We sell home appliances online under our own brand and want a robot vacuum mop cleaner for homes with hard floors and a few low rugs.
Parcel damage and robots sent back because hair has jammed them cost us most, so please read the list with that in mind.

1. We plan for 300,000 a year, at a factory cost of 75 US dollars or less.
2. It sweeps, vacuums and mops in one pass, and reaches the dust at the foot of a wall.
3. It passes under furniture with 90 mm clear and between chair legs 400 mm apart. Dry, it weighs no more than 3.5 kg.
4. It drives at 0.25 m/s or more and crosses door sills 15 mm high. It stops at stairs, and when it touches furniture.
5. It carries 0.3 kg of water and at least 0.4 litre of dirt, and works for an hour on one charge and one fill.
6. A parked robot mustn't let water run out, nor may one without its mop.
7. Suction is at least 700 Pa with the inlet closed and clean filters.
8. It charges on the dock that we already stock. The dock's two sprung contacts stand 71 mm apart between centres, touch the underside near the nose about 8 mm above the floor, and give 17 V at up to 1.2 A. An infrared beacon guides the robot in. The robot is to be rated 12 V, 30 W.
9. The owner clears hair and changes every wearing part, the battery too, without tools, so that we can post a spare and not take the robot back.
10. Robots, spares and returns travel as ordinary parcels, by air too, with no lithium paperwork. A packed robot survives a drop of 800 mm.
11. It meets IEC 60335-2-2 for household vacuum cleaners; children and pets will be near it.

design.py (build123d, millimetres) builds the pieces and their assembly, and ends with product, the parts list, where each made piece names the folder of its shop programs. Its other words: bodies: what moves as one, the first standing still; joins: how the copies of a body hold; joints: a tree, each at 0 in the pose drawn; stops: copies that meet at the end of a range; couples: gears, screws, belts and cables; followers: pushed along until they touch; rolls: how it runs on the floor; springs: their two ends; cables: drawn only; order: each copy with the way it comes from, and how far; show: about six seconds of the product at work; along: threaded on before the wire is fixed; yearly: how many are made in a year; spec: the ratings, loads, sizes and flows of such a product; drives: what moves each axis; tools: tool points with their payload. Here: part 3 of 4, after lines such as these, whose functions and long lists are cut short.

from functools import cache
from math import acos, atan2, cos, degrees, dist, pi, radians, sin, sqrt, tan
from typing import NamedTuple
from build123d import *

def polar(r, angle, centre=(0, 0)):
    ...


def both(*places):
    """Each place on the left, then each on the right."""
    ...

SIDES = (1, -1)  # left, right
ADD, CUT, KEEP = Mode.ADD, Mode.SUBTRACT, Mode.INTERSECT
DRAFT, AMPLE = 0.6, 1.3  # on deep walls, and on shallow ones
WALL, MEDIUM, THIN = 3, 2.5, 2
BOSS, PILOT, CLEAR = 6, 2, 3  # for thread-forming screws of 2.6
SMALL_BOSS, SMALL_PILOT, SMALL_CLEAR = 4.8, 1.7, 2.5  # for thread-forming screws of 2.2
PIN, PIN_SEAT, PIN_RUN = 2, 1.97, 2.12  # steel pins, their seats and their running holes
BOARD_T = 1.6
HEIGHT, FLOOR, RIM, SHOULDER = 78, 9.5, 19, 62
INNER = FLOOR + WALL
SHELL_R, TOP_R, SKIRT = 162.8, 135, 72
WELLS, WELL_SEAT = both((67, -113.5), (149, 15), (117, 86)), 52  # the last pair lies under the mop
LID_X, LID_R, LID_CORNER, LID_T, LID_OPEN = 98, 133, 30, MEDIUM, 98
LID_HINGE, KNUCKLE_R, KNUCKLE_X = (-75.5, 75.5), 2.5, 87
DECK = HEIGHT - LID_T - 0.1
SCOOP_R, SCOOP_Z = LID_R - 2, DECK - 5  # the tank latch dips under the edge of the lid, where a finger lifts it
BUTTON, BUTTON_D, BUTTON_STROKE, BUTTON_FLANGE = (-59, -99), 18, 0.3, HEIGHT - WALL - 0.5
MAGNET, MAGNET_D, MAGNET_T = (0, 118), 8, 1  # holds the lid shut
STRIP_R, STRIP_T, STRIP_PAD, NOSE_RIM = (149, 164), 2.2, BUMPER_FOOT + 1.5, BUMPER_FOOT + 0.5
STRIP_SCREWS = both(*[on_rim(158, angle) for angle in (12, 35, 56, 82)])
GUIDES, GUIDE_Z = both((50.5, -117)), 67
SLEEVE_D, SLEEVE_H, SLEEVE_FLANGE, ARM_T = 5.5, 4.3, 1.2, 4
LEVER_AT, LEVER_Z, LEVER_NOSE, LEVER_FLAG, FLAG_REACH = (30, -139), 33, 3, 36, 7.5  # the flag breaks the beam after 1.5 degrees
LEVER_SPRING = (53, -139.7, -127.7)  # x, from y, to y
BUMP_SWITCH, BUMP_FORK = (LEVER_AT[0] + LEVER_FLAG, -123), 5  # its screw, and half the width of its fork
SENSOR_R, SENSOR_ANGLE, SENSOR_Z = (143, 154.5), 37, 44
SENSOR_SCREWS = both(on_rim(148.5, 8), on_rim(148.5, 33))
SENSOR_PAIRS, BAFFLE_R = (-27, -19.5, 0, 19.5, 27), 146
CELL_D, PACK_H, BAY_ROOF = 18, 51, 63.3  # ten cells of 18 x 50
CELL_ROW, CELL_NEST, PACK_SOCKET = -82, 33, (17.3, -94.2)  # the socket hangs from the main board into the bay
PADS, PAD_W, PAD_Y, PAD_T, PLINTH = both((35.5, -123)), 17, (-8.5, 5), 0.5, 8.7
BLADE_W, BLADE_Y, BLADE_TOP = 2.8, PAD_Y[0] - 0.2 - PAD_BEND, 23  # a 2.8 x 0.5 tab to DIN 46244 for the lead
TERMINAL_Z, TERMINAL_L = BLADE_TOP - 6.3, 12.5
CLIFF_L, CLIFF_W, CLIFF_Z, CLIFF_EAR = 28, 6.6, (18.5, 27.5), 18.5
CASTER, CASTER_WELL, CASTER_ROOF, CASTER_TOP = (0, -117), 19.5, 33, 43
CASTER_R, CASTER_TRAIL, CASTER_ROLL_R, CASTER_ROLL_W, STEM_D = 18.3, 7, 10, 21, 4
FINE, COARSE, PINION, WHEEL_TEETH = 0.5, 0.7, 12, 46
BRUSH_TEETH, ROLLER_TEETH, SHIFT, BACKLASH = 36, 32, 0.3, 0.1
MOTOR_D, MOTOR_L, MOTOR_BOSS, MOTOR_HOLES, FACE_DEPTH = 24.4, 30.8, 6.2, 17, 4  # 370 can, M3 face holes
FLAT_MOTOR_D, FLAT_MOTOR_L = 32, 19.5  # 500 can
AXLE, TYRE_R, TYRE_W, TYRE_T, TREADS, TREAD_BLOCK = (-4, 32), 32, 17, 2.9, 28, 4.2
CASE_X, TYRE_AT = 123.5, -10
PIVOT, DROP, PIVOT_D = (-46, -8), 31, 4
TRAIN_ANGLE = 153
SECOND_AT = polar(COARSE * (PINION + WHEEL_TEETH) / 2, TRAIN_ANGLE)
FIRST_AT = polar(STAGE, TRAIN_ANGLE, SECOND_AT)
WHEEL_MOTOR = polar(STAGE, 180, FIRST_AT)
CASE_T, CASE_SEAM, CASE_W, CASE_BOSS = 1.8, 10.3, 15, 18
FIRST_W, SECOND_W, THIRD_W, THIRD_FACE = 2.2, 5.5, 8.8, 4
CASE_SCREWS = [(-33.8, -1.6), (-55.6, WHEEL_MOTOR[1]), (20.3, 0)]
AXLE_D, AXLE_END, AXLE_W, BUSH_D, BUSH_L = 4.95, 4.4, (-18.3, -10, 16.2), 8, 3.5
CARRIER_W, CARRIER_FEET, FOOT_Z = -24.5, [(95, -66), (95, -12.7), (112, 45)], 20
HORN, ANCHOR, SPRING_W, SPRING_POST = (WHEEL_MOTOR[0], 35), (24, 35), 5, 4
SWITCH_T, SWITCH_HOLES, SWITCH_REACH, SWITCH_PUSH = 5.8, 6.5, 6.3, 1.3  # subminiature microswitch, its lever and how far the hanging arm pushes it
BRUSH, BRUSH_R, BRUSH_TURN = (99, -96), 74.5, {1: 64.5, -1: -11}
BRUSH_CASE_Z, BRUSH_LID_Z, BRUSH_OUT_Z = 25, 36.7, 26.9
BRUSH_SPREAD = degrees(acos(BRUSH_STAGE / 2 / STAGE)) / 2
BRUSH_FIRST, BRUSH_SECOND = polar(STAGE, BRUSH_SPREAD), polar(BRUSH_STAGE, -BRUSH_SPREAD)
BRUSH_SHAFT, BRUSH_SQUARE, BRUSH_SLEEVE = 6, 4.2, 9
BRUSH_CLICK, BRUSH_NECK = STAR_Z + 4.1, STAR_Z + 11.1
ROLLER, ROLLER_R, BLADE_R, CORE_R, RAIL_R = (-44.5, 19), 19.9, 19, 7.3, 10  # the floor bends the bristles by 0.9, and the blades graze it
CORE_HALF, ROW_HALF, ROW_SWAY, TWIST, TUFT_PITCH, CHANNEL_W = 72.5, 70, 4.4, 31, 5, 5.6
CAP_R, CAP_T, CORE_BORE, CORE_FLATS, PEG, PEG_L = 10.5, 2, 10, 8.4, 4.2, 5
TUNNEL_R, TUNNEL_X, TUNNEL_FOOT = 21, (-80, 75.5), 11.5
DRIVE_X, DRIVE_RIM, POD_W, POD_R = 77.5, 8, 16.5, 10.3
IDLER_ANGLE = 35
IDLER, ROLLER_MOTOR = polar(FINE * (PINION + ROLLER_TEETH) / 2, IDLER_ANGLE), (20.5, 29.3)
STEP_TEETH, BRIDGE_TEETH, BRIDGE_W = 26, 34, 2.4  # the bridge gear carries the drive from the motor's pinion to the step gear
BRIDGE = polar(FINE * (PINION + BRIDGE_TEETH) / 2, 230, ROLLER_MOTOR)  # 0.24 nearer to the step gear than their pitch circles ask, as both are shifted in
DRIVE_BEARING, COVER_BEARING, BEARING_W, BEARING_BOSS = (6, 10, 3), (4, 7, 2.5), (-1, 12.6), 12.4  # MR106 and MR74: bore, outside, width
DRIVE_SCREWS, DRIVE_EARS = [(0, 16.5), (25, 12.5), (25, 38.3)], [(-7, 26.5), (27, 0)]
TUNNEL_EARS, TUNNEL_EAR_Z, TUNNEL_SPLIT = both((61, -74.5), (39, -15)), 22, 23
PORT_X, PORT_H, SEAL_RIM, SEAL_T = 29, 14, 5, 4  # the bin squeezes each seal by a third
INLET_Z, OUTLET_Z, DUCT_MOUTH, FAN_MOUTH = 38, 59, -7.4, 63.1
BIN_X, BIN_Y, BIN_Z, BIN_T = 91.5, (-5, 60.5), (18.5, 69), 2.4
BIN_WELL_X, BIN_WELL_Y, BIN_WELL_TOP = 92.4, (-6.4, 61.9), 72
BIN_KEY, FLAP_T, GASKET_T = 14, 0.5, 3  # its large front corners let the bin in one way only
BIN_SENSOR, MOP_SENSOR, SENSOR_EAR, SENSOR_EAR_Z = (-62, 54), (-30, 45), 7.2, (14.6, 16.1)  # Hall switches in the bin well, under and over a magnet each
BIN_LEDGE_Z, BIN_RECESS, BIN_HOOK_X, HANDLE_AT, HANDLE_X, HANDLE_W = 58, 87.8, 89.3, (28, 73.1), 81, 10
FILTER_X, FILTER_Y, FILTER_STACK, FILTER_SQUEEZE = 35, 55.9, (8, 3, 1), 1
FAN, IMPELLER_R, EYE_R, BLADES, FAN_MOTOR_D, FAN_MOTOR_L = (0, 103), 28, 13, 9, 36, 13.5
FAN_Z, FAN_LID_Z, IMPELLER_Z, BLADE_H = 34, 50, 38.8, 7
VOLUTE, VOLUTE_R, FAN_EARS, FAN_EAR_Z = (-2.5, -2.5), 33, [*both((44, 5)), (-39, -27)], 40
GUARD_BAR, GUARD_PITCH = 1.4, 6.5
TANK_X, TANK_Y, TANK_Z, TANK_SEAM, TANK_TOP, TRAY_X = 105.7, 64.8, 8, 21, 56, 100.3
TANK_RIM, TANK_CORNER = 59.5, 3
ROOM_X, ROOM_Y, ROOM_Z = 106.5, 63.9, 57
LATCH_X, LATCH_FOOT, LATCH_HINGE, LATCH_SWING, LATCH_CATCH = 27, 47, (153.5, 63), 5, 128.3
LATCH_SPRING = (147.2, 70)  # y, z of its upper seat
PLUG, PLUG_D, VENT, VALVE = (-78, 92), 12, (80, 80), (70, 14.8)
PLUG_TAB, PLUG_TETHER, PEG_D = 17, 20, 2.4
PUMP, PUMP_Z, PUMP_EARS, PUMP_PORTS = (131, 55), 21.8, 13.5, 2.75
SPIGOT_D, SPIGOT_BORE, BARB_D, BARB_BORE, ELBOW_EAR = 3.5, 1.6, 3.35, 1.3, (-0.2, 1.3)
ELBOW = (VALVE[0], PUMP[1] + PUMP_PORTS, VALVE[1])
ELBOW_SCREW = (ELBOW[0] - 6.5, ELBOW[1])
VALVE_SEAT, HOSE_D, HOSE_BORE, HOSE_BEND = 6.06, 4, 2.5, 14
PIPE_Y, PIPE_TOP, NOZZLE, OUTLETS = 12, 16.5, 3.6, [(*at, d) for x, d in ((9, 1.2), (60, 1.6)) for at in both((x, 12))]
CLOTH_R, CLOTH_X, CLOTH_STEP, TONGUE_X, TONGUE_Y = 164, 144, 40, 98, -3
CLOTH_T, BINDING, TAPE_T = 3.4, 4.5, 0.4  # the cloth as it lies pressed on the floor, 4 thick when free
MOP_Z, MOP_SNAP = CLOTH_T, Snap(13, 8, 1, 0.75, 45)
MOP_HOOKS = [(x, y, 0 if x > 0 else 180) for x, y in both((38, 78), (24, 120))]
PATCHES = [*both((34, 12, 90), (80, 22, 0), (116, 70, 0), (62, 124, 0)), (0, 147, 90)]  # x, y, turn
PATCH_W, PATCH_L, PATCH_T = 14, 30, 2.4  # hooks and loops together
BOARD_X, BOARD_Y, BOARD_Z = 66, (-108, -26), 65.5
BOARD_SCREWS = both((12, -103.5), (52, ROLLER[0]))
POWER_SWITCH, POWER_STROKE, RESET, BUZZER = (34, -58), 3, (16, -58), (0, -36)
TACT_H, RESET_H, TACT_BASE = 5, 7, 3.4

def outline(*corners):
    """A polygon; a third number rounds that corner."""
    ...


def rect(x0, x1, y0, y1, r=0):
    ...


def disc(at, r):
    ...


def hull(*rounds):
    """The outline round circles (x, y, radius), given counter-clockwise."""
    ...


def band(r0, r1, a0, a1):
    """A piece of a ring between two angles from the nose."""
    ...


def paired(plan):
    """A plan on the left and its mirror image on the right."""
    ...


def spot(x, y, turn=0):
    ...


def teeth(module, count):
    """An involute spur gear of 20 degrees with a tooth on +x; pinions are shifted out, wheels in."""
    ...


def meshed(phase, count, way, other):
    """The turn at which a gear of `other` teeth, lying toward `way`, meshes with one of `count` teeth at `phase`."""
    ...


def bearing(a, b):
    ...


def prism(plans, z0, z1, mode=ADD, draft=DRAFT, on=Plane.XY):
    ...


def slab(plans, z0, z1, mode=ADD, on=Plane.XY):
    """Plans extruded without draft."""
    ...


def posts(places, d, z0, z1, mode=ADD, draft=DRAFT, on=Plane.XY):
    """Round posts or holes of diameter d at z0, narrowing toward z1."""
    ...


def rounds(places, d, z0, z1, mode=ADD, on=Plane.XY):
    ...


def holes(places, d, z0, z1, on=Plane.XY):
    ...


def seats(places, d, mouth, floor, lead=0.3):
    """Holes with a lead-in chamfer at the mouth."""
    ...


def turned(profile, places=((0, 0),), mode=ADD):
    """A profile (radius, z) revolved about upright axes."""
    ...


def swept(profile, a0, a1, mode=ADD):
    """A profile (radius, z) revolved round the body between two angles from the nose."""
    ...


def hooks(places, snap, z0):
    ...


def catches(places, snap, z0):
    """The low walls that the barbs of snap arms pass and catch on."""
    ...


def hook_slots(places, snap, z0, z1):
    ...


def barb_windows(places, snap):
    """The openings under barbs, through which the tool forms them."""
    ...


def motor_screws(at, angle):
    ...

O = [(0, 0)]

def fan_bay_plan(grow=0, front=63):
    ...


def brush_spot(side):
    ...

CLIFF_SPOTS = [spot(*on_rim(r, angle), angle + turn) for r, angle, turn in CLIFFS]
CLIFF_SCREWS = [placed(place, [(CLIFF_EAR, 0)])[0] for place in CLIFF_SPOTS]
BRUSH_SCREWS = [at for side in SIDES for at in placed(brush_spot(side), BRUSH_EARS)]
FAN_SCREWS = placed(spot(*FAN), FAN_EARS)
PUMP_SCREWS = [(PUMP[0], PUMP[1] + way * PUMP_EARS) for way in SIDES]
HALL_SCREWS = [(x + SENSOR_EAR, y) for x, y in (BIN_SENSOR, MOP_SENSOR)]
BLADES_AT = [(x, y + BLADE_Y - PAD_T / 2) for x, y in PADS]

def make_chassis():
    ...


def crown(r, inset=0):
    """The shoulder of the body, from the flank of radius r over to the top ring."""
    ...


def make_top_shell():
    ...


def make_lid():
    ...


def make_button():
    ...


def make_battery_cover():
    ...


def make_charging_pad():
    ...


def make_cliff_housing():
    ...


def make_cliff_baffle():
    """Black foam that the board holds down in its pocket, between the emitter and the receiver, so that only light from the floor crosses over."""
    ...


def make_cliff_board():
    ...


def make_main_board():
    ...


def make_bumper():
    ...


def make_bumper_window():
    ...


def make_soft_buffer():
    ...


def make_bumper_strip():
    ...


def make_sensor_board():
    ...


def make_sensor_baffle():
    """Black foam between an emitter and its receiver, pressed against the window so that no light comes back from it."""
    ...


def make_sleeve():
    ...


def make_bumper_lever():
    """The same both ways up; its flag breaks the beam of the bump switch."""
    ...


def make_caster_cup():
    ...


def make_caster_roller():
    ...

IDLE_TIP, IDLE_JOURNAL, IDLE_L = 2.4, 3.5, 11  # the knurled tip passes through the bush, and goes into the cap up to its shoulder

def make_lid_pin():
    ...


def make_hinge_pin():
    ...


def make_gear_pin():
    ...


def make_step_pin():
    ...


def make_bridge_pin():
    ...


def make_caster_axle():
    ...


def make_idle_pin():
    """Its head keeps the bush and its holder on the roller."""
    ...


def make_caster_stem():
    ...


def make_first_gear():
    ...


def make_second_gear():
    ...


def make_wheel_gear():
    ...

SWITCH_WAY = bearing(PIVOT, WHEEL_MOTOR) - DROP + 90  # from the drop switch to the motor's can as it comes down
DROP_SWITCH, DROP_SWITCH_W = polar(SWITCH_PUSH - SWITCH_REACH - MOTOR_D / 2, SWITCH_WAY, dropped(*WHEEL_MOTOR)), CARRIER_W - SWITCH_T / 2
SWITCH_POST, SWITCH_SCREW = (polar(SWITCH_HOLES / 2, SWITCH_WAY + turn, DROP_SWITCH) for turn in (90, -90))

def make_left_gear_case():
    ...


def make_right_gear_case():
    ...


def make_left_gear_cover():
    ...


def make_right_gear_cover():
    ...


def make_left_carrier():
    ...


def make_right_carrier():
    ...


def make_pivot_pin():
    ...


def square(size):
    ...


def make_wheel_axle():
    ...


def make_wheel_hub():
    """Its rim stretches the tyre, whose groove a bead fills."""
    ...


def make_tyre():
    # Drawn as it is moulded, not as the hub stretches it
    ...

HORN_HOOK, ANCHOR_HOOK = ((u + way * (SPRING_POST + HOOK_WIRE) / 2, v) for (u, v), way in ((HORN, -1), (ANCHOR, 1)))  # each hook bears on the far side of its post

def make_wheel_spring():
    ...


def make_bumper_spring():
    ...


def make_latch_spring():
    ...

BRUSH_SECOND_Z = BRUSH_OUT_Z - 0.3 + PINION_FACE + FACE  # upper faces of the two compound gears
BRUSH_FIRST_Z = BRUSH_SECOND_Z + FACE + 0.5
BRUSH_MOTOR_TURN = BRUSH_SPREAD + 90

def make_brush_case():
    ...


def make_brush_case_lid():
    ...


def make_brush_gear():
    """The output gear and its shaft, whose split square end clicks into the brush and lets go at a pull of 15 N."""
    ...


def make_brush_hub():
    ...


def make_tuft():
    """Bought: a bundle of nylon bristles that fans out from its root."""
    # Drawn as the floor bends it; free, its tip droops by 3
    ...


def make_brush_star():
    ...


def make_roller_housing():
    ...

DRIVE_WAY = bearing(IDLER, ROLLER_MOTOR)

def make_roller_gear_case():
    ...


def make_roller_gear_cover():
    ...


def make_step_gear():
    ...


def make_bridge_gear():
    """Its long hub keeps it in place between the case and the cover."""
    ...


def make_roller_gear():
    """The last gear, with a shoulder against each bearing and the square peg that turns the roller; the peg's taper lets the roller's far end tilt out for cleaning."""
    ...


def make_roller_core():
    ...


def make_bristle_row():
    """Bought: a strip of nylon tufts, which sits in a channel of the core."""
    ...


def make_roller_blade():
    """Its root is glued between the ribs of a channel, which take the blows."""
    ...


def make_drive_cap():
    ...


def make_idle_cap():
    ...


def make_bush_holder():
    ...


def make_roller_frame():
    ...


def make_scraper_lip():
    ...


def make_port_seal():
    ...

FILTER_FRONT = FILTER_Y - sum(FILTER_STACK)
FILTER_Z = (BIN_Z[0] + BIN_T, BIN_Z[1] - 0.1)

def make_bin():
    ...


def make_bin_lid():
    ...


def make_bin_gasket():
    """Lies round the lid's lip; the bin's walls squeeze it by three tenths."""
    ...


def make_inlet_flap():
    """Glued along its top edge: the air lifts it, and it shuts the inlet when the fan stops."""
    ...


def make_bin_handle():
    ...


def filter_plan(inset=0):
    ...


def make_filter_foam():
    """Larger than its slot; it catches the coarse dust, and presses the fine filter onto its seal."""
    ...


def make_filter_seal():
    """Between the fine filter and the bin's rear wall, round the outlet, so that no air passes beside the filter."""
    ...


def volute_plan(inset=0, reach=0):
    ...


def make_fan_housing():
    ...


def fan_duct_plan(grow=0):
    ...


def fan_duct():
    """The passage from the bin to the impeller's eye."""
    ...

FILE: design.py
def make_fan_cover():
    mouth = FAN_MOUTH - FAN[1]
    with BuildPart() as cover:
        slab(volute_plan(), FAN_LID_Z, FAN_LID_Z + 1.8)
        slab(disc(VOLUTE, VOLUTE_R - 0.1) - disc(VOLUTE, VOLUTE_R - 1.2), FAN_LID_Z - 1, FAN_LID_Z)  # locates the weld
        prism(fan_duct_plan(2.2), FAN_LID_Z, OUTLET_Z + PORT_H / 2 + 1.8)
        prism(rect(-PORT_X - SEAL_RIM - 0.3, PORT_X + SEAL_RIM + 0.3, mouth - 1, mouth + THIN), OUTLET_Z - PORT_H / 2 - SEAL_RIM, OUTLET_Z + PORT_H / 2 + SEAL_RIM)
        slab(rect(-50, 50, mouth - 5, mouth), 0, HEIGHT, CUT)
        add(fan_duct(), mode=CUT)
        slab(disc((0, 0), EYE_R) - [spot(k * GUARD_PITCH, 0) * rect(-GUARD_BAR / 2, GUARD_BAR / 2, -20, 20) for k in (-1, 0, 1)], FAN_LID_Z, OUTLET_Z, CUT)  # bars keep fingers out
    return cover.part


def vane_plan():
    """One backward-curved blade."""
    with BuildSketch() as plan:
        with BuildLine() as line:
            ThreePointArc(polar(EYE_R, 0), polar(20, -32), polar(IMPELLER_R - 1, -55))
        SlotArc(line.edge(), 1.45)
    return plan.sketch


def make_impeller():
    with BuildPart() as impeller:
        turned([(0, 0), (IMPELLER_R, 0), (IMPELLER_R, 1.2), (4.5, 1.2), (3, 3), (2.8, 6), (0, 6)])
        prism([spot(0, 0, 360 * k / BLADES) * vane_plan() for k in range(BLADES)], 1, 1.2 + BLADE_H, draft=AMPLE)
        seats(O, 2.96, 0, 6)
    return impeller.part


def make_impeller_shroud():
    with BuildPart() as shroud:
        turned([(EYE_R, 0), (IMPELLER_R + 0.05, 0), (IMPELLER_R + 0.05, 1.2), (EYE_R + 1.2, 1.2), (EYE_R + 1.2, 2.6), (EYE_R, 2.6)])
        rounds([polar(20, -32 + 360 * k / 3 + way * 4.6) for k in range(3) for way in SIDES], 1.2, -1, 0)  # pins that straddle three blades
    return shroud.part


# Tank, water way and mop


def tank_plan(inset=0, x=TANK_X, r=SHELL_R):
    return (rect(inset - x, x - inset, TANK_Y + inset, 200, 2) & disc((0, 0), r - inset)) - fan_bay_plan(1 + inset, 50)


def tank_block(z0, z1, inset=0, x=TANK_X, r=SHELL_R):
    """The tank's plan drawn from z0 to z1 with draft."""
    with BuildPart() as block:
        prism(rect(inset - x, x - inset, TANK_Y + inset, 200, 2), z0, z1)
        posts(O, 2 * (r - inset), z0, z1, KEEP)
        prism(fan_bay_plan(1 + inset, 50), *((z1, z0) if inset or z1 > z0 else (z0, z1)), CUT)
    return block.part


def tank_tray(inset):
    with BuildPart() as tray:
        add(tank_block(TANK_SEAM - (0 if inset else 1), TANK_Z + inset, inset, TRAY_X, SHELL_R))
        turned([(0, TANK_Z - 1), (SHELL_R - 9 - 1.2 * inset, TANK_Z - 1), (SHELL_R - 2.5 - 1.2 * inset, TANK_SEAM + 0.1), (0, TANK_SEAM + 0.1)], mode=KEEP)
    return tray.part


def make_tank_base():
    with BuildPart() as base:
        add(tank_tray(0))
        slab(tank_plan(), RIM, TANK_SEAM)
        slab(fan_bay_plan(2, TANK_Y + 0.2), TANK_Z, TANK_Z + THIN)  # web under the fan, for the mop plate
        add(tank_tray(WALL), mode=CUT)
        tongues = paired(rect(TANK_X - WALL - 1.5, TANK_X - WALL - 0.1, TANK_Y + 4, 117)) + paired(band(SHELL_R - WALL - 1.5, SHELL_R - WALL - 0.1, 143, 167))
        slab(tongues, TANK_SEAM, TANK_SEAM + 1.5)  # locate the weld
        catches(MOP_HOOKS, MOP_SNAP, TANK_Z + 1)
        hook_slots(MOP_HOOKS, MOP_SNAP, TANK_Z, TANK_Z + THIN + 0.5)
        holes([VALVE], VALVE_SEAT, -TANK_Y - WALL - 0.2, -TANK_Y + 1, Plane.XZ)
    return base.part


LATCH_RECESS = SHELL_R - 2.9


def latch_recess(grow=0):
    return rect(-LATCH_X - 0.5 - grow, LATCH_X + 0.5 + grow, 100, 200) - disc((0, 0), LATCH_RECESS - grow)


def tank_hollow(wall=WALL):
    with BuildPart() as room:
        add(tank_block(TANK_SEAM, TANK_TOP - wall, wall))
        prism(latch_recess(0.7 * wall), TANK_TOP, TANK_SEAM - 1, CUT)
    return room.part


def plug_plan(grow=0):
    """The plug's flange with its pull tab, and its tether."""
    return hull((0, 0, PLUG_D / 2 + 3 + grow), (0, PLUG_TAB, 5 + grow)) + hull((0, -PLUG_TETHER, 2.6 + grow), (0, 0, 2 + grow))


PLUG_DISH = (PLUG[0], PLUG[1] + PLUG_TAB + 5)


def make_tank_body():
    (y, z), top, r = LATCH_HINGE, TANK_RIM - 0.6, TANK_CORNER - 0.4
    corner = (TANK_X - 0.3 - r, top - r + 0.05)
    with BuildPart() as body:
        add(tank_block(TANK_SEAM, top))
        slab(paired(spot(*corner) * (rect(0, 5, 0, 5) - disc((0, 0), r))), -100, -200, CUT, Plane.XZ)
        posts(O, 2 * (SHELL_R - 2.3), SHOULDER, TANK_TOP, CUT)
        add(tank_hollow(), mode=CUT)
        prism(latch_recess(), SHOULDER, LATCH_FOOT - 0.5, CUT)
        # Lugs and spring seat of the latch, filler and vent
        prism(paired(rect(LATCH_X - 6.8, LATCH_X - 2.3, y - 3.2, y + 1.8)), TANK_TOP - 1, z + 2.3)
        holes([LATCH_HINGE], PIN_SEAT, -LATCH_X, LATCH_X, Plane.YZ)
        rounds([(0, LATCH_SPRING[0])], 3.8, TANK_TOP - 1, TANK_TOP + 2.5)
        slab(paired(rect(62, 65, TANK_Y + 2, TANK_Y + 10, 1)), TANK_TOP - 1, ROOM_Z - 0.25)  # skids under the roof keep the tank's tail up
        slab(spot(*PLUG) * plug_plan(2.5), TANK_TOP - 1, TANK_TOP - 3.7)
        posts([PLUG_DISH], 25, TANK_TOP - 1, TANK_TOP - 8.5, draft=AMPLE)
        slab(spot(*PLUG) * plug_plan(0.3), TANK_TOP - 1.5, TANK_TOP, CUT)
        posts([PLUG_DISH], 20, TANK_TOP, TANK_TOP - 6, CUT, AMPLE)  # for a finger under the tab
        seats([(PLUG[0], PLUG[1] - PLUG_TETHER)], PEG_D, TANK_TOP - 1.5, TANK_TOP - 4)
        seats([PLUG], PLUG_D, TANK_TOP - 1.5, TANK_TOP - 4, 0.4)
        holes([VENT], 3, TANK_TOP - WALL, TANK_TOP)
    return body.part


def latch_skin(inset):
    r, front = SHELL_R - 0.45, SCOOP_R - 1 - inset
    with BuildPart() as skin:
        *shoulder, crest = crown(r, inset)
        scoop = [(*crest, 5 - inset), (TOP_R + 3 + 0.2 * inset, SCOOP_Z - inset, 8), (front, SCOOP_Z - inset)]
        swept([(front, LATCH_FOOT - inset), (r + 0.16 - inset, LATCH_FOOT - inset), *shoulder, *scoop], 160, 200)
        prism(rect(inset - LATCH_X, LATCH_X - inset, 100, 200), LATCH_FOOT - 3, HEIGHT, KEEP)
    return skin.part


def latch_clearance():
    """Trims the latch's cheeks clear of the tank and the chassis."""
    y, z = LATCH_HINGE
    with BuildPart() as clearance:
        posts(O, 2 * LATCH_RECESS + 0.5, LATCH_FOOT - 1, z - 2.6)
        posts(O, 2 * (y - 3), z - 4, SCOOP_Z - THIN - 1)
    return clearance.part


def make_tank_latch():
    z, catch = SCOOP_Z, LATCH_CATCH
    with BuildPart() as latch:
        add(latch_skin(0))
        add(latch_skin(THIN), mode=CUT)
        add(latch_clearance(), mode=CUT)
        barb = [(catch - 0.2, z), (catch - 0.2, z + 2), (catch - 1, z + 2), (catch - 4.3, z - 0.6), (catch - 4.3, z - THIN)]
        slab(outline((SCOOP_R, z - THIN), (SCOOP_R, z), *barb), -7.8, 7.8, on=Plane.YZ)
        posts([(0, LATCH_SPRING[0])], 5.6, HEIGHT - 4.8, LATCH_SPRING[1], draft=AMPLE)
        rounds([(0, LATCH_SPRING[0])], 3.6, LATCH_SPRING[1] - 2, LATCH_SPRING[1])
        holes([LATCH_HINGE], PIN_RUN, -LATCH_X, LATCH_X, Plane.YZ)
    return latch.part


def make_fill_plug():
    """Peeled out by its tab; the barbed peg of its tether stays in the tank."""
    r, peg = PLUG_D / 2, PEG_D / 2
    with BuildPart() as plug:
        slab(plug_plan(), 0, 1.7)
        turned([(r - 2, 0), (r + 0.4, 0), (r + 0.4, -2.1), (r + 0.8, -2.6), (r - 0.5, -4.5), (r - 1.8, -4.5)])
        turned([(0, 0), (peg + 0.2, 0), (peg + 0.2, -2.2), (peg + 0.6, -2.4), (peg - 0.4, -5), (0, -5)], [(0, -PLUG_TETHER)])
    return plug.part


def pipe_plan(inset=0):
    return rect(inset - 64, 64 - inset, PIPE_Y - 3.5 + inset, PIPE_Y + 3.5 - inset, 3.4 - inset)


PIPE_BARB = (0, 14.8)


def make_cross_pipe():
    with BuildPart() as pipe:
        prism(pipe_plan(), PIPE_TOP, INNER)
        rounds(OUTLETS, NOZZLE, FLOOR, INNER)
        posts([PIPE_BARB], BARB_D, -PIPE_Y - 3, -PIPE_Y - 10, on=Plane.XZ)
        prism(pipe_plan(1.6), PIPE_TOP, INNER + 1.2, CUT)
        holes([PIPE_BARB], BARB_BORE, -PIPE_Y - 10, -PIPE_Y, Plane.XZ)
        for x, y, d in OUTLETS:
            holes([(x, y)], d, FLOOR - 2, PIPE_TOP)
    return pipe.part


def make_pipe_cover():
    with BuildPart() as cover:
        slab(pipe_plan(), PIPE_TOP, PIPE_TOP + 1.2)
        slab(pipe_plan(1.7), PIPE_TOP - 0.6, PIPE_TOP)
    return cover.part


def make_water_elbow():
    """Screwed to the floor; its spigot stands through the chassis wall and opens the tank's valve."""
    ear = (ELBOW_SCREW[0] - ELBOW[0], 0)
    with BuildPart() as elbow:
        rounds(O, SPIGOT_D, -10.5, 0, on=Plane.XZ)
        chamfer(elbow.edges().sort_by(Axis.Y)[-1], 0.4)
        slab(rect(-2.3, 2.3, -2.3, 3.3), -2, 2)
        rounds(O, BARB_D, 0, 8, on=Plane.YZ)
        slab(hull((*ear, 2.6), (-2, 0, 2.2)), *ELBOW_EAR)
        holes([ear], SMALL_CLEAR, -2, 2)
        holes(O, SPIGOT_BORE, -10.5, 1, Plane.XZ)
        holes(O, BARB_BORE, 0, 8, Plane.YZ)
    return elbow.part


def cloth_plan(inset=0):
    tongue, step, side = TONGUE_X - inset, CLOTH_STEP + inset, CLOTH_X - inset
    half = [(tongue, TONGUE_Y + inset, 13 - inset), (tongue, step, 7 + inset), (side, step, 27 - inset), (side, 200)]
    with BuildSketch() as plan:
        add(outline(*half, *[(-x, *rest) for x, *rest in half[::-1]]) & disc((0, 0), CLOTH_R - inset))
        fillet([v for v in plan.vertices() if v.Y > 74], 22 - inset)
    return plan.sketch


def make_cloth():
    with BuildPart() as cloth:
        slab(cloth_plan(TAPE_T), 0, CLOTH_T)
    return cloth.part


def patch_plans(grow):
    return [spot(*place) * rect(-PATCH_W / 2 - grow, PATCH_W / 2 + grow, -PATCH_L / 2 - grow, PATCH_L / 2 + grow, grow) for place in PATCHES]


def mop_ribs():
    with BuildPart() as ribs:
        for turn in (45, -45):
            slab([spot(0, 80, turn) * rect(-170, 170, 30 * k - 0.7, 30 * k + 0.7) for k in range(-4, 5)], MOP_Z + 1, TANK_Z - 0.05)
        slab(cloth_plan(6), 0, FLOOR, KEEP)
        slab([disc(at, 8) for at in (*MOP_HOOKS, MOP_SENSOR)] + [rect(-68, 68, PIPE_Y - 6, PIPE_Y + 6)], 0, FLOOR, CUT)
    return ribs.part


def make_mop_plate():
    with BuildPart() as plate:
        prism(cloth_plan(5), TANK_Z - 0.05, MOP_Z)
        slab(cloth_plan(7.5), MOP_Z + MEDIUM, TANK_Z, CUT)
        add(mop_ribs())
        slab(patch_plans(2.3), MOP_Z + 1, TANK_Z - 0.05)
        slab(patch_plans(0.3), MOP_Z, MOP_Z + PATCH_T, CUT)  # the tapes lie in pockets, so that the whole plate presses the cloth
        holes([MOP_SENSOR], MAGNET_D + 0.15, MOP_Z + MEDIUM - MAGNET_T - 0.05, TANK_Z)
        hooks(MOP_HOOKS, MOP_SNAP, MOP_Z + 1)
        slab(barb_windows(MOP_HOOKS, MOP_SNAP), MOP_Z, MOP_Z + MEDIUM, CUT)
        holes(OUTLETS, 7, MOP_Z, TANK_Z)
    return plate.part


# Bought parts


def tapping_screw(d, length, head, high):
    with BuildPart() as screw:
        turned([(0, -length), (0.1 * d, -length), (d / 2, 0.8 * d - length), (d / 2, 0), (head / 2, 0), (head / 2, 0.55 * high), (0.33 * head, high), (0, high)])
        slab(rect(-0.25 * head, 0.25 * head, -0.3, 0.3) + rect(-0.3, 0.3, -0.25 * head, 0.25 * head), high / 2, high, CUT)
    return screw.part


def make_motor_screw():
    """With a patch of thread lock."""
    with BuildPart() as screw:
        turned([(0, -5), (1.2, -5), (1.5, -4.7), (1.5, 0), (2.8, 0), (2.8, 1.1), (1.7, 2.4), (0, 2.4)])
        slab(rect(-1.4, 1.4, -0.35, 0.35) + rect(-0.35, 0.35, -1.4, 1.4), 1.2, 2.4, CUT)
    return screw.part


def ring(outer, bore, length):
    with BuildPart() as bush:
        rounds(O, outer, 0, length)
        holes(O, bore, 0, length)
    return bush.part


def bearing_outer(bore, outer, wide):
    """With its balls and shields."""
    return ring(outer, bore + 1, wide)


def bearing_inner(bore, _, wide):
    return ring(bore + 0.9, bore, wide)


def make_pad_terminal():
    with BuildPart() as terminal:
        slab(rect(-1.9, 1.9, -0.9, 0.9, 0.5), 0, 7)
        rounds(O, 2.4, 7, TERMINAL_L)
        slab(rect(-BLADE_W / 2, BLADE_W / 2, 0.02 - PAD_T / 2, PAD_T / 2 - 0.02), 0, 6.6, CUT)
    return terminal.part


def make_hall_switch():
    with BuildPart() as switch:
        slab(rect(-4, 4, -3, 3, 1), INNER + 0.1, SENSOR_EAR_Z[1])
        slab(hull((SENSOR_EAR, 0, 2.6), (2, 0, 2.6)), *SENSOR_EAR_Z)
        holes([(SENSOR_EAR, 0)], SMALL_CLEAR, *SENSOR_EAR_Z)
    return switch.part


def motor_can(d, length, shaft, tags):
    """A motor's fixed part: the face on z = 0, the can below it, the bore for its rotor."""
    with BuildPart() as can:
        turned([(shaft / 2 + 0.03, 1.5), (MOTOR_BOSS / 2, 1.5), (MOTOR_BOSS / 2, 0), (d / 2, 0, 0.6), (d / 2, -length, 0.4), (shaft / 2 + 0.03, -length)])
        holes(motor_screws((0, 0), 0), 3, -FACE_DEPTH, 0)
        slab([rect(-1, 1, way * 8.2, way * 8.8) for way in SIDES], -length - tags, -length)
    return can.part


def cylinder(d, z0, z1):
    with BuildPart() as piece:
        rounds(O, d, z0, z1)
    return piece.part


def make_motor_pinion():
    with BuildPart() as pinion:
        slab(teeth(FINE, PINION), 0, 3.2)
        holes(O, 1.97, 0, 3.2)
    return pinion.part


def make_encoder_board():
    with BuildPart() as board:
        slab(disc((0, 0), 11) - [rect(-1.05, 1.05, way * 8.15, way * 8.85) for way in SIDES], -1.2, 0)
        holes(O, 4, -1.2, 0)
        slab([spot(0, 0, turn) * rect(7.2, 8.8, -2, 2) for turn in (135, 225)], -3.8, -1.2)  # Hall sensors, in quadrature over seven pairs of poles
        slab(rect(7.2, 10, -4.5, 4.5), -3.8, -1.2)  # six-way socket
    return board.part


def make_drop_switch():
    half = SWITCH_T / 2
    with BuildPart() as switch:
        slab(rect(-2.5, 4, -6.4, 6.4), -half, half)
        slab([rect(-4.5, -2.5, y - 0.4, y + 0.4) for y in (-5, 5)], -0.4, 0.4)
        holes([(0, way * SWITCH_HOLES / 2) for way in SIDES], 2, -half, half)
    return switch.part


def make_drop_lever():
    """The microswitch's leaf, which the motor's can pushes in over the last three degrees of the drop."""
    reach = SWITCH_REACH
    with BuildPart() as leaf:
        slab(outline((4, -6), (4.3, -6), (reach, -1), (reach, 4), (reach - 0.3, 4), (reach - 0.3, -1), (4, -5.2)), -1.5, 1.5)
    return leaf.part


def make_bump_switch():
    with BuildPart() as switch:
        slab(rect(-4, 4, -3, 3, 1), 0, 1.6)
        slab(rect(-BUMP_FORK, BUMP_FORK, -10, -2.8) - rect(-2, 2, -11, -4), 0, 6)
        holes(O, 2.4, 0, 2)
    return switch.part


def make_battery():
    """Six cells in a row, and two more nested ahead of each end."""
    inner, outer = 1.5 * CELL_D, 2.5 * CELL_D
    nest = CELL_ROW - sqrt(CELL_D ** 2 - (CELL_NEST - inner) ** 2)
    cells = both(*[(CELL_D * (k + 0.5), CELL_ROW) for k in range(3)], (CELL_NEST, nest), (CELL_NEST + CELL_D, nest))
    with BuildPart() as pack:
        rounds(cells, CELL_D + 0.4, 0, PACK_H)
        slab([rect(-outer, outer, CELL_ROW - 7, CELL_ROW + 7), *paired(outline((inner, CELL_ROW), (outer, CELL_ROW), (CELL_NEST + CELL_D, nest), (CELL_NEST, nest)))], 0, PACK_H)
    return pack.part


def make_pump():
    with BuildPart() as pump:
        slab(rect(-11, 11, -9, 9, 3), 0, 12)
        rounds(O, 15.5, 12, 31)
        slab(hull((0, -PUMP_EARS, 3.5), (0, PUMP_EARS, 3.5)), 6, 8)
        holes([(0, way * PUMP_EARS) for way in SIDES], CLEAR, 6, 8)
        ports = [(way * PUMP_PORTS, 2.5) for way in SIDES]
        rounds(ports, 3, -17, -10, on=Plane.YZ)
        holes(ports, 1.6, -17, -8, Plane.YZ)
        slab(rect(-9, -2, -5, 5), 1.5, 4, CUT)  # chamber under the diaphragm
    return pump.part


def make_tank_valve():
    """Its funnel finds the spigot."""
    bore = SPIGOT_D / 2 + 0.02
    with BuildPart() as valve:
        turned([(bore + 0.75, -0.6), (4, -0.6), (4, 0), (3, 0), (3, 9), (bore, 9), (bore, 0.2)])
    return valve.part


def hose(start, *corners):
    """A hose along its corners; each end is pushed 4.5 over a barb."""
    with BuildPart() as tube:
        with BuildLine() as path:
            FilletPolyline(start, *corners, radius=HOSE_BEND)
        with BuildSketch(Plane(start, z_dir=Vector(corners[0]) - Vector(start))):
            Circle(HOSE_D / 2)
            Circle(HOSE_BORE / 2, mode=CUT)
        sweep(path=path.wire())
    return tube.part


def hose_ramp(y):
    """From a port of the pump down to the floor of the bin well."""
    return (PUMP[0] - 12.5, y, PUMP_Z + 2.5), (PUMP[0] - 21, y, PUMP_Z + 2.5), (BIN_WELL_X, y, VALVE[1])


def make_suction_hose():
    y = PUMP[1] + PUMP_PORTS
    return hose(*hose_ramp(y), (VALVE[0] + 3.5, y, VALVE[1]))


def make_pressure_hose():
    y, (x, z) = PUMP[1] - PUMP_PORTS, PIPE_BARB
    return hose(*hose_ramp(y), (x, y, z), (x, PIPE_Y + 5.5, z))


def make_fine_filter():
    with BuildPart() as cartridge:
        slab(filter_plan() - filter_plan(2), 0, FILTER_STACK[0])
        folds = [(2.2 * (k - 15), 1 + 5.5 * (k % 2)) for k in range(31)]
        slab(outline(*folds, *[(x, z + 0.8) for x, z in folds[::-1]]), -FILTER_Z[1] + 1, -FILTER_Z[0] - 1, on=Plane.XZ)
    return cartridge.part


def make_mesh_filter():
    with BuildPart() as mesh:
        slab(filter_plan(), 0, FILTER_STACK[2])
        slab([rect(x - 9.5, x + 9.5, FILTER_Z[0] + 3, FILTER_Z[1] - 3) for x in (-22, 0, 22)], 0.3, FILTER_STACK[2], CUT)
    return mesh.part


def make_grommet():
    """As its sleeve squeezes it, by a tenth."""
    with BuildPart() as grommet:
        turned([(1.8, -2), (4.2, -2), (4.2, 0), (2.8, 0), (2.8, THIN), (4.2, THIN), (4.2, THIN + 2), (1.8, THIN + 2)])
    return grommet.part


def make_grommet_sleeve():
    with BuildPart() as sleeve:
        turned([(1.4, -2), (1.8, -2), (1.8, THIN + 2), (4, THIN + 2), (4, THIN + 2.4), (1.4, THIN + 2.4)])
    return sleeve.part


def make_binding():
    """Its seam draws it into the pile, flush with the cloth's face."""
    with BuildPart() as tape:
        slab(cloth_plan() - cloth_plan(BINDING), 0, CLOTH_T + TAPE_T)
        slab(cloth_plan(TAPE_T), TAPE_T, CLOTH_T, CUT)
    return tape.part


def block(x, y, z0, z1):
    with BuildPart() as piece:
        slab(rect(-x / 2, x / 2, -y / 2, y / 2), z0, z1)
    return piece.part


def make_tact_base():
    with BuildPart() as base:
        slab(square(6), 0, TACT_BASE)
        holes(O, 3.56, 1.5, TACT_BASE)
    return base.part


def make_power_switch():
    with BuildPart() as switch:
        slab(rect(-7, 7, -3.5, 3.5), 0, 5)
        slab(rect(-2 - POWER_STROKE / 2, 2 + POWER_STROKE / 2, -1.55, 1.55), 2, 5, CUT)
    return switch.part


def make_power_knob():
    with BuildPart() as knob:
        slab(rect(-2, 2, -1.5, 1.5), 2.05, 5.1)
        slab(rect(-5.5, 5.5, -3.8, 3.8, 1), 5.1, 7.5)
    return knob.part


# Places

DOWN = Rot(180, 0, 0)


def facing(at, way):
    """A place whose z points the given way."""
    return Plane(at, z_dir=way).location


def across(x, y, z, side=1):
    """A place whose z points outward on that side, with its y upward."""
    return Plane((side * x, y, z), x_dir=(0, side, 0), z_dir=(side, 0, 0)).location


def on_arm(side, at=(0, 0), w=0, turn=0):
    return across(CASE_X, *AXLE, side) * Pos(side * at[0], at[1], w) * Rot(0, 0, turn if side > 0 else 180 - turn)


def on_brush(side, at=(0, 0), z=0, turn=0):
    return brush_spot(side) * Pos(*at, z) * Rot(0, 0, turn)


def on_drive(at=(0, 0), w=0, turn=0):
    return across(DRIVE_X, *ROLLER) * Pos(*at, w) * Rot(0, 0, turn)


def on_roller(z=0, turn=0):
    return across(z, *ROLLER) * Rot(0, 0, turn)


def upright(y):
    """A place for a flat piece that stands across the robot, its thickness toward the nose."""
    return Pos(0, y, 0) * Rot(90, 0, 0)


SECOND_TURN = meshed(0, WHEEL_TEETH, TRAIN_ANGLE, PINION)
FIRST_TURN = meshed(SECOND_TURN, WHEEL_TEETH, TRAIN_ANGLE, PINION)
PINION_TURN = meshed(FIRST_TURN, WHEEL_TEETH, 180, PINION)
STEP_TURN = meshed(0, ROLLER_TEETH, IDLER_ANGLE, PINION)
BRIDGE_TURN = meshed(STEP_TURN, STEP_TEETH, bearing(IDLER, BRIDGE), BRIDGE_TEETH)
ROLLER_PINION_TURN = meshed(BRIDGE_TURN, BRIDGE_TEETH, bearing(BRIDGE, ROLLER_MOTOR), PINION)


def brush_turns(side):
    """Turns of the output gear, the second and first gears and the motor's pinion."""
    out = BRUSH_TURN[side] - 90 - 90 * side
    second = meshed(out, BRUSH_TEETH, -BRUSH_SPREAD, PINION)
    first = meshed(second, WHEEL_TEETH, bearing(BRUSH_SECOND, BRUSH_FIRST), PINION)
    return out, second, first, meshed(first, WHEEL_TEETH, BRUSH_SPREAD + 180, PINION)


BRUSH_FACE = BRUSH_LID_Z + THIN
BOARD_TOP = BOARD_Z + BOARD_T
LEVER_FOOT = LEVER_Z - ARM_T / 2 - 0.1
UP = (0, 0, 1)

if __name__ == "__main__":
    short_screw, screw_8, screw_10, screw_13 = tapping_screw(2.2, 6.5, 4.2, 1.83), *[tapping_screw(2.6, length, 4.9, 2.16) for length in (8, 10, 13)]
    case_screw, motor_screw = tapping_screw(2.2, 8, 4.2, 1.83), make_motor_screw()
    first_gear, second_gear, wheel_gear, pinion = make_first_gear(), make_second_gear(), make_wheel_gear(), make_motor_pinion()
    pad, cliff_housing, cliff_board, sleeve, lever = make_charging_pad(), make_cliff_housing(), make_cliff_board(), make_sleeve(), make_bumper_lever()
    hub, tyre, brush_hub, star, tuft = make_wheel_hub(), make_tyre(), make_brush_hub(), make_brush_star(), make_tuft()
    brush_case, brush_lid, brush_gear = make_brush_case(), make_brush_case_lid(), make_brush_gear()
    row, blade, seal = make_bristle_row(), make_roller_blade(), make_port_seal()
    on_outlet = Pos(0, FILTER_Y, BIN_Z[1]) * Rot(-DRAFT, 0, 0) * Pos(0, -FILTER_Y, -BIN_Z[1])  # leans with the bin's rear wall
    assembly = Compound(children=[
        make_chassis(),  # Chassis-1
        make_top_shell(),  # Top shell-1
        make_lid(),  # Lid-1
        *[across(KNUCKLE_X + 2, *LID_HINGE, s) * make_lid_pin() for s in SIDES],  # Lid pin
        *[Pos(*MAGNET, z) * cylinder(MAGNET_D, 0, MAGNET_T) for z in (DECK - MAGNET_T - 0.05, HEIGHT - LID_T + 0.05)],  # Magnet
        Pos(*BUTTON) * make_button(),  # Button-1
        make_battery_cover(),  # Battery cover-1
        Pos(0, 0, FLOOR + MEDIUM) * make_battery(),  # Battery-1
        *[Pos(*at) * pad for at in PADS],  # Charging pad
        *[Pos(*at, TERMINAL_Z) * make_pad_terminal() for at in BLADES_AT],  # Pad terminal
        *[place * cliff_housing for place in CLIFF_SPOTS],  # Cliff housing
        *[place * across(-THIN / 2, 0, 0) * make_cliff_baffle() for place in CLIFF_SPOTS],  # Cliff baffle
        *[place * Pos(0, 0, CLIFF_Z[1] + BOARD_T) * DOWN * cliff_board for place in CLIFF_SPOTS],  # Cliff board
        Pos(0, 0, BOARD_Z) * make_main_board(),  # Main board-1
        Pos(*BUTTON, BOARD_TOP) * make_tact_base(),  # Start switch-1
        Pos(*BUTTON, BOARD_TOP) * cylinder(3.5, 1.5 + BUTTON_STROKE, TACT_H),  # Start plunger-1
        Pos(*RESET, BOARD_TOP) * make_tact_base(),  # Reset switch-1
        Pos(*RESET, BOARD_TOP) * cylinder(3.5, 1.5 + BUTTON_STROKE, RESET_H),  # Reset plunger-1
        Pos(*POWER_SWITCH, BOARD_TOP) * make_power_switch(),  # Power switch-1
        Pos(POWER_SWITCH[0] + POWER_STROKE / 2, POWER_SWITCH[1], BOARD_TOP) * make_power_knob(),  # Power knob-1
        make_bumper(),  # Bumper-1
        make_bumper_window(),  # Bumper window-1
        make_soft_buffer(),  # Soft buffer-1
        make_bumper_strip(),  # Bumper strip-1
        Pos(0, 0, SENSOR_Z) * make_sensor_board(),  # Sensor board-1
        *[Rot(0, 0, angle - 90) * upright(THIN / 2) * make_sensor_baffle() for angle in SENSOR_PAIRS],  # Sensor baffle
        *[Pos(*at, z) * sleeve for places, z in ((GUIDES, GUIDE_Z - 0.1), (both(LEVER_AT), LEVER_FOOT)) for at in places],  # Sleeve
        *[Pos(*at, LEVER_Z) * Rot(0, turn, 0) * lever for at, turn in zip(both(LEVER_AT), (0, 180))],  # Bumper lever
        *[facing((s * LEVER_SPRING[0], LEVER_SPRING[1], LEVER_Z), (0, 1, 0)) * make_bumper_spring() for s in SIDES],  # Bumper spring
        *[Pos(*at, LEVER_Z - 3) * make_bump_switch() for at in both(BUMP_SWITCH)],  # Bump switch
        Pos(*CASTER) * make_caster_cup(),  # Caster cup-1
        Pos(*CASTER, CASTER_TOP + 0.1) * make_caster_stem(),  # Caster stem-1
        across(0, CASTER[1] + CASTER_TRAIL, CASTER_ROLL_R) * make_caster_roller(),  # Caster roller-1
        across(-14, CASTER[1] + CASTER_TRAIL, CASTER_ROLL_R) * make_caster_axle(),  # Caster axle-1
        across(CASE_X, *AXLE) * make_left_carrier(),  # Left carrier-1
        across(CASE_X, *AXLE, -1) * make_right_carrier(),  # Right carrier-1
        across(CASE_X, *AXLE) * make_left_gear_case(),  # Left gear case-1
        across(CASE_X, *AXLE, -1) * make_right_gear_case(),  # Right gear case-1
        across(CASE_X, *AXLE) * make_left_gear_cover(),  # Left gear cover-1
        across(CASE_X, *AXLE, -1) * make_right_gear_cover(),  # Right gear cover-1
        *[on_arm(s, PIVOT, 3.1) * make_pivot_pin() for s in SIDES],  # Pivot pin
        *[on_arm(s, WHEEL_MOTOR, 0, 90) * motor_can(MOTOR_D, MOTOR_L, 2, 2) for s in SIDES],  # Wheel motor
        *[on_arm(s, WHEEL_MOTOR) * cylinder(2, -MOTOR_L - 3.8, 5.4) for s in SIDES],  # Wheel rotor
        *[on_arm(s, WHEEL_MOTOR, -MOTOR_L, 90) * make_encoder_board() for s in SIDES],  # Encoder
        *[on_arm(s, WHEEL_MOTOR, -MOTOR_L - 3.8) * ring(13, 1.97, 2) for s in SIDES],  # Encoder magnet
        *[on_arm(s, WHEEL_MOTOR, FIRST_W - 0.2, PINION_TURN) * pinion for s in SIDES],  # Motor pinion
        *[on_arm(s, FIRST_AT, FIRST_W, FIRST_TURN) * first_gear for s in SIDES],  # First gear
        *[on_arm(s, SECOND_AT, SECOND_W, SECOND_TURN) * second_gear for s in SIDES],  # Second gear
        *[on_arm(s, w=THIRD_W) * wheel_gear for s in SIDES],  # Wheel gear
        *[on_arm(s, at, 0.5) * make_gear_pin() for s in SIDES for at in (FIRST_AT, SECOND_AT)],  # Gear pin
        *[on_arm(s) * make_wheel_axle() for s in SIDES],  # Wheel axle
        *[on_arm(s, w=w) * ring(BUSH_D, 5, BUSH_L) for w in (AXLE_W[1] + 0.2, CASE_W - CASE_T - 0.2) for s in SIDES],  # Axle bush
        *[on_arm(s, w=TYRE_AT) * hub for s in SIDES],  # Wheel hub
        *[on_arm(s, w=TYRE_AT) * tyre for s in SIDES],  # Tyre
        *[on_arm(s, HORN_HOOK, SPRING_W) * Rot(0, 90, -90 * s) * make_wheel_spring() for s in SIDES],  # Wheel spring
        *[on_arm(s, DROP_SWITCH, DROP_SWITCH_W, SWITCH_WAY) * Rot(90 - 90 * s, 0, 0) * make_drop_switch() for s in SIDES],  # Drop switch
        *[on_arm(s, DROP_SWITCH, DROP_SWITCH_W, SWITCH_WAY) * Rot(90 - 90 * s, 0, 0) * make_drop_lever() for s in SIDES],  # Drop lever
        *[on_brush(s) * brush_case for s in SIDES],  # Brush case
        *[on_brush(s) * brush_lid for s in SIDES],  # Brush case lid
        *[on_brush(s, z=BRUSH_FACE, turn=BRUSH_MOTOR_TURN) * DOWN * motor_can(FLAT_MOTOR_D, FLAT_MOTOR_L, 2, 2) for s in SIDES],  # Brush motor
        *[on_brush(s, z=BRUSH_FACE) * DOWN * cylinder(2, -FLAT_MOTOR_L, 5.4) for s in SIDES],  # Brush rotor
        *[on_brush(s, z=BRUSH_FIRST_Z + 0.2, turn=brush_turns(s)[3]) * DOWN * pinion for s in SIDES],  # Motor pinion
        *[on_brush(s, BRUSH_FIRST, BRUSH_FIRST_Z, brush_turns(s)[2]) * DOWN * first_gear for s in SIDES],  # First gear
        *[on_brush(s, BRUSH_SECOND, BRUSH_SECOND_Z, brush_turns(s)[1]) * DOWN * first_gear for s in SIDES],  # First gear
        *[on_brush(s, turn=brush_turns(s)[0]) * brush_gear for s in SIDES],  # Brush gear
        *[on_brush(s, at, BRUSH_CASE_Z - 0.4) * make_gear_pin() for s in SIDES for at in (BRUSH_FIRST, BRUSH_SECOND)],  # Gear pin
        *[on_brush(s, z=BRUSH_NECK + 0.1) * ring(BRUSH_SLEEVE, BRUSH_SHAFT, 1.5) for s in SIDES],  # Felt washer
        on_brush(1, turn=brush_turns(1)[0]) * brush_hub,  # Green brush hub-1
        on_brush(-1, turn=brush_turns(-1)[0]) * brush_hub,  # Red brush hub-1
        *[on_brush(s, turn=brush_turns(s)[0]) * star for s in SIDES],  # Brush star
        *[on_brush(s, turn=brush_turns(s)[0] + 120 * k) * tuft for s in SIDES for k in range(3)],  # Tuft
        make_roller_housing(),  # Roller housing-1
        on_drive() * make_roller_gear_case(),  # Roller gear case-1
        on_drive() * make_roller_gear_cover(),  # Roller gear cover-1
        on_drive(ROLLER_MOTOR, 0, DRIVE_WAY + 90) * motor_can(MOTOR_D, MOTOR_L, 2, 2),  # Roller motor-1
        on_drive(ROLLER_MOTOR) * cylinder(2, -MOTOR_L, DRIVE_RIM - 0.5),  # Roller rotor-1
        on_drive(ROLLER_MOTOR, BRIDGE_W - 0.2, ROLLER_PINION_TURN) * pinion,  # Motor pinion-5
        on_drive(IDLER, BRIDGE_W, STEP_TURN) * make_step_gear(),  # Step gear-1
        on_drive(IDLER, 0.2) * make_step_pin(),  # Step pin-1
        on_drive(BRIDGE, BRIDGE_W, BRIDGE_TURN) * make_bridge_gear(),  # Bridge gear-1
        on_drive(BRIDGE, 0.2) * make_bridge_pin(),  # Bridge pin-1
        on_drive() * make_roller_gear(),  # Roller gear-1
        on_drive(w=BEARING_W[0]) * bearing_outer(*DRIVE_BEARING),  # Drive bearing-1
        on_drive(w=BEARING_W[0]) * bearing_inner(*DRIVE_BEARING),  # Drive bearing ring-1
        on_drive(w=BEARING_W[1]) * bearing_outer(*COVER_BEARING),  # Cover bearing-1
        on_drive(w=BEARING_W[1]) * bearing_inner(*COVER_BEARING),  # Cover bearing ring-1
        on_roller() * make_roller_core(),  # Roller core-1
        *[on_roller(turn=turn) * row for turn in (0, 180)],  # Bristle row
        *[on_roller(turn=turn) * blade for turn in (90, 270)],  # Roller blade
        on_roller(CORE_HALF) * make_drive_cap(),  # Drive cap-1
        on_roller(-CORE_HALF) * DOWN * make_idle_cap(),  # Idle cap-1
        on_roller(-CORE_HALF - CAP_T - IDLE_JOURNAL) * DOWN * make_idle_pin(),  # Idle pin-1
        on_roller(TUNNEL_X[0] + 0.2) * make_bush_holder(),  # Bush holder-1
        on_roller(TUNNEL_X[0] + 2.2) * ring(6, 3.05, 3),  # Roller bush-1
        make_roller_frame(),  # Roller frame-1
        make_scraper_lip(),  # Scraper lip-1
        *[upright(y) * Pos(0, z) * seal for y, z in ((DUCT_MOUTH + SEAL_T, INLET_Z), (FAN_MOUTH, OUTLET_Z))],  # Port seal
        make_bin(),  # Bin-1
        make_bin_lid(),  # Bin lid-1
        Pos(0, 0, BIN_Z[1] - GASKET_T) * make_bin_gasket(),  # Bin gasket-1
        Pos(0, BIN_Y[0] + BIN_T + FLAP_T, BIN_Z[1]) * Rot(90 + DRAFT, 0, 0) * Pos(0, INLET_Z - BIN_Z[1]) * make_inlet_flap(),  # Inlet flap-1
        *[Pos(*at, z) * cylinder(MAGNET_D, 0, MAGNET_T) for at, z in ((BIN_SENSOR, BIN_Z[0] + 0.05), (MOP_SENSOR, MOP_Z + MEDIUM - MAGNET_T - 0.05))],  # Magnet
        *[Pos(*at) * make_hall_switch() for at in (BIN_SENSOR, MOP_SENSOR)],  # Hall switch
        make_bin_handle(),  # Bin handle-1
        *[across(HANDLE_X - 4.5, *HANDLE_AT, s) * make_hinge_pin() for s in SIDES],  # Hinge pin
        on_outlet * upright(FILTER_Y) * make_fine_filter(),  # Fine filter-1
        on_outlet * upright(FILTER_Y + GASKET_T) * make_filter_seal(),  # Filter seal-1
        upright(FILTER_Y - FILTER_STACK[0] + FILTER_SQUEEZE) * make_filter_foam(),  # Filter foam-1
        upright(FILTER_FRONT + FILTER_STACK[2]) * make_mesh_filter(),  # Mesh filter-1
        Pos(*FAN) * make_fan_housing(),  # Fan housing-1
        Pos(*FAN) * make_fan_cover(),  # Fan cover-1
        Pos(*FAN, FAN_Z) * motor_can(FAN_MOTOR_D, FAN_MOTOR_L, 3, 1),  # Fan motor-1
        Pos(*FAN, FAN_Z) * cylinder(3, -FAN_MOTOR_L, IMPELLER_Z + 6 - FAN_Z),  # Fan rotor-1
        Pos(*FAN, IMPELLER_Z) * make_impeller(),  # Impeller-1
        Pos(*FAN, IMPELLER_Z + 1.2 + BLADE_H) * make_impeller_shroud(),  # Impeller shroud-1
        *[Pos(*at, FAN_EAR_Z) * make_grommet() for at in FAN_SCREWS],  # Grommet
        *[Pos(*at, FAN_EAR_Z) * make_grommet_sleeve() for at in FAN_SCREWS],  # Grommet sleeve
        make_tank_base(),  # Tank base-1
        make_tank_body(),  # Tank body-1
        make_tank_latch(),  # Tank latch-1
        *[across(LATCH_X - 8.8, *LATCH_HINGE, s) * make_hinge_pin() for s in SIDES],  # Hinge pin
        Pos(0, LATCH_SPRING[0], TANK_TOP) * make_latch_spring(),  # Latch spring-1
        Pos(*PLUG, TANK_TOP - 1.5) * make_fill_plug(),  # Fill plug-1
        Pos(*VENT, TANK_TOP) * cylinder(9, 0, 0.3),  # Vent-1
        facing((VALVE[0], TANK_Y, VALVE[1]), (0, 1, 0)) * make_tank_valve(),  # Tank valve-1
        Pos(*ELBOW) * make_water_elbow(),  # Water elbow-1
        Pos(*PUMP, PUMP_Z) * make_pump(),  # Pump-1
        make_suction_hose(),  # Suction hose-1
        make_pressure_hose(),  # Pressure hose-1
        make_cross_pipe(),  # Cross pipe-1
        make_pipe_cover(),  # Pipe cover-1
        make_mop_plate(),  # Mop plate-1
        *[spot(*place) * block(PATCH_W, PATCH_L, MOP_Z + PATCH_T / 2, MOP_Z + PATCH_T) for place in PATCHES],  # Hook patch
        *[spot(*place) * block(PATCH_W, PATCH_L, CLOTH_T, MOP_Z + PATCH_T / 2) for place in PATCHES],  # Loop patch
        make_cloth(),  # Cloth-1
        make_binding(),  # Binding-1
        *[on_arm(s, at, CASE_T) * motor_screw for s in SIDES for at in motor_screws(WHEEL_MOTOR, 90)],  # Motor screw
        *[on_brush(s, at, BRUSH_LID_Z) * DOWN * motor_screw for s in SIDES for at in motor_screws((0, 0), BRUSH_MOTOR_TURN)],  # Motor screw
        *[on_drive(at, THIN) * motor_screw for at in motor_screws(ROLLER_MOTOR, DRIVE_WAY + 90)],  # Motor screw
        *[Pos(*at, FAN_Z + THIN) * motor_screw for at in motor_screws(FAN, 0)],  # Motor screw
        *[on_arm(s, at, CASE_W - 2) * case_screw for s in SIDES for at in CASE_SCREWS],  # Case screw
        *[Pos(*at, CLIFF_Z[1] + BOARD_T) * case_screw for at in CLIFF_SCREWS],  # Case screw
        *[Pos(*at, STRIP_PAD - 1.6) * DOWN * short_screw for at in STRIP_SCREWS],  # Small screw
        *[Pos(*at, SENSOR_Z) * DOWN * short_screw for at in SENSOR_SCREWS],  # Small screw
        *[Pos(*at, LEVER_Z - 1.4) * short_screw for at in both(BUMP_SWITCH)],  # Small screw
        *[on_drive(at, DRIVE_RIM + 1.5) * short_screw for at in DRIVE_SCREWS],  # Small screw
        Pos(*ELBOW_SCREW, ELBOW[2] + ELBOW_EAR[1]) * short_screw,  # Small screw-18
        *[Pos(*at, SENSOR_EAR_Z[1]) * short_screw for at in HALL_SCREWS],  # Small screw
        *[on_arm(s, SWITCH_SCREW, CARRIER_W - SWITCH_T) * DOWN * tapping_screw(1.7, 10, 3.2, 1.41) for s in SIDES],  # Switch screw
        *[Pos(*at, TUNNEL_EAR_Z + THIN) * screw_8 for at in TUNNEL_EARS],  # Screw
        *[on_drive(at, THIN) * screw_8 for at in DRIVE_EARS],  # Screw
        *[Pos(*at, PUMP_Z + 8) * screw_8 for at in PUMP_SCREWS],  # Screw
        *[Pos(*at, BOARD_TOP) * screw_8 for at in BOARD_SCREWS],  # Screw
        *[Pos(*at, WELL_SEAT) * DOWN * screw_8 for at in WELLS],  # Screw
        *[Pos(*at, FOOT_Z + WALL) * screw_10 for at in both(*CARRIER_FEET)],  # Module screw
        *[Pos(*at, BRUSH_FACE) * screw_10 for at in BRUSH_SCREWS],  # Module screw
        *[Pos(*at, z + SLEEVE_H + SLEEVE_FLANGE) * screw_13 for places, z in ((GUIDES, GUIDE_Z - 0.1), (both(LEVER_AT), LEVER_FOOT)) for at in places],  # Long screw
        *[Pos(*at, FAN_EAR_Z + THIN + 2.4) * screw_13 for at in FAN_SCREWS],  # Long screw
    ])


def made(name, material, finish, folder=None, **more):
    return {name: {"folder": folder or name.lower().replace(" ", "_"), "material": material, "finish": finish, **more}}


def bought(names, kind, **more):
    """A bought piece, or the fixed and the moving part of a unit."""
    fixed, *moving = [names] if isinstance(names, str) else names
    return {fixed: {"bought": kind, **more}, **{name: {"bought": kind, "material": more["material"], "finish": more["finish"]} for name in moving}}


def copies(name, first, last=None):
    return [f"{name}-{k}" for k in range(first, (last or first) + 1)]


def one(*names):
    return [f"{name}-1" for name in names]


def nth(k, *names):
    return [f"{name}-{k}" for name in names]


def point(location):
    return [round(v, 3) for v in location.position]


def hinge(name, on, at, axis, **more):
    return {"name": name, "type": "hinge", "on": on, "moves": name, "at": list(at), "axis": list(axis), **more}


def slide(name, on, at, axis, travel, **more):
    return {"name": name, "type": "slide", "on": on, "moves": name, "at": list(at), "axis": list(axis), "range": [0, travel], **more}


def put(names, way=None, travel=0, **more):
    return {"put": names, **({"from": list(way), "travel": travel} if way else {}), **more}


def geared(follows, drive, ratio, follower, driver):
    return {"follows": follows, "drive": drive, "ratio": ratio, "between": [follower, driver]}


DARK, BLACK, GREY, WHITE = "#454443 plastic", "#1c1c1d plastic", "#55565a plastic", "#ece9df plastic"
ORANGE, SMOKE, POM = "#f2a51f plastic", "#4a4a50 plastic", "acetal (POM)"
FACE_HOLES = [{"male": False, "d": 3, "pitch": 0.5, "from": [x, y, 0], "to": [x, y, -FACE_DEPTH]} for x, y in motor_screws((0, 0), 0)]
MOTOR = dict(material="steel", finish="zinc steel", threads=FACE_HOLES)
MICROSWITCH = "subminiature lever microswitch 30 V 0.1 A"
BRONZE = dict(material="sintered bronze", finish="bronze")
X, Y, BELOW, AHEAD, RIGHT = (1, 0, 0), (0, 1, 0), (0, 0, -1), (0, -1, 0), (-1, 0, 0)
HANDS = [(1, 1, "left", "Left", "Green brush hub-1"), (-1, 2, "right", "Right", "Red brush hub-1")]  # side, copy, names, brush hub
STEP = WHEEL_TEETH / PINION

pieces = {
    **made("Chassis", "ABS", DARK), **made("Top shell", "ABS", DARK), **made("Lid", "ABS", GREY), **made("Button", "PC", "#b8babd plastic"),
    **made("Battery cover", "ABS", GREY), **made("Charging pad", "brass C260", "nickel", set=True),
    **made("Cliff housing", "PC", "clear"), **made("Cliff baffle", "foam", "black foam"), **made("Sensor baffle", "foam", "black foam"),
    **made("Cliff board", "FR4", "white"), **made("Main board", "FR4", "green"), **made("Sensor board", "FR4", "green"),
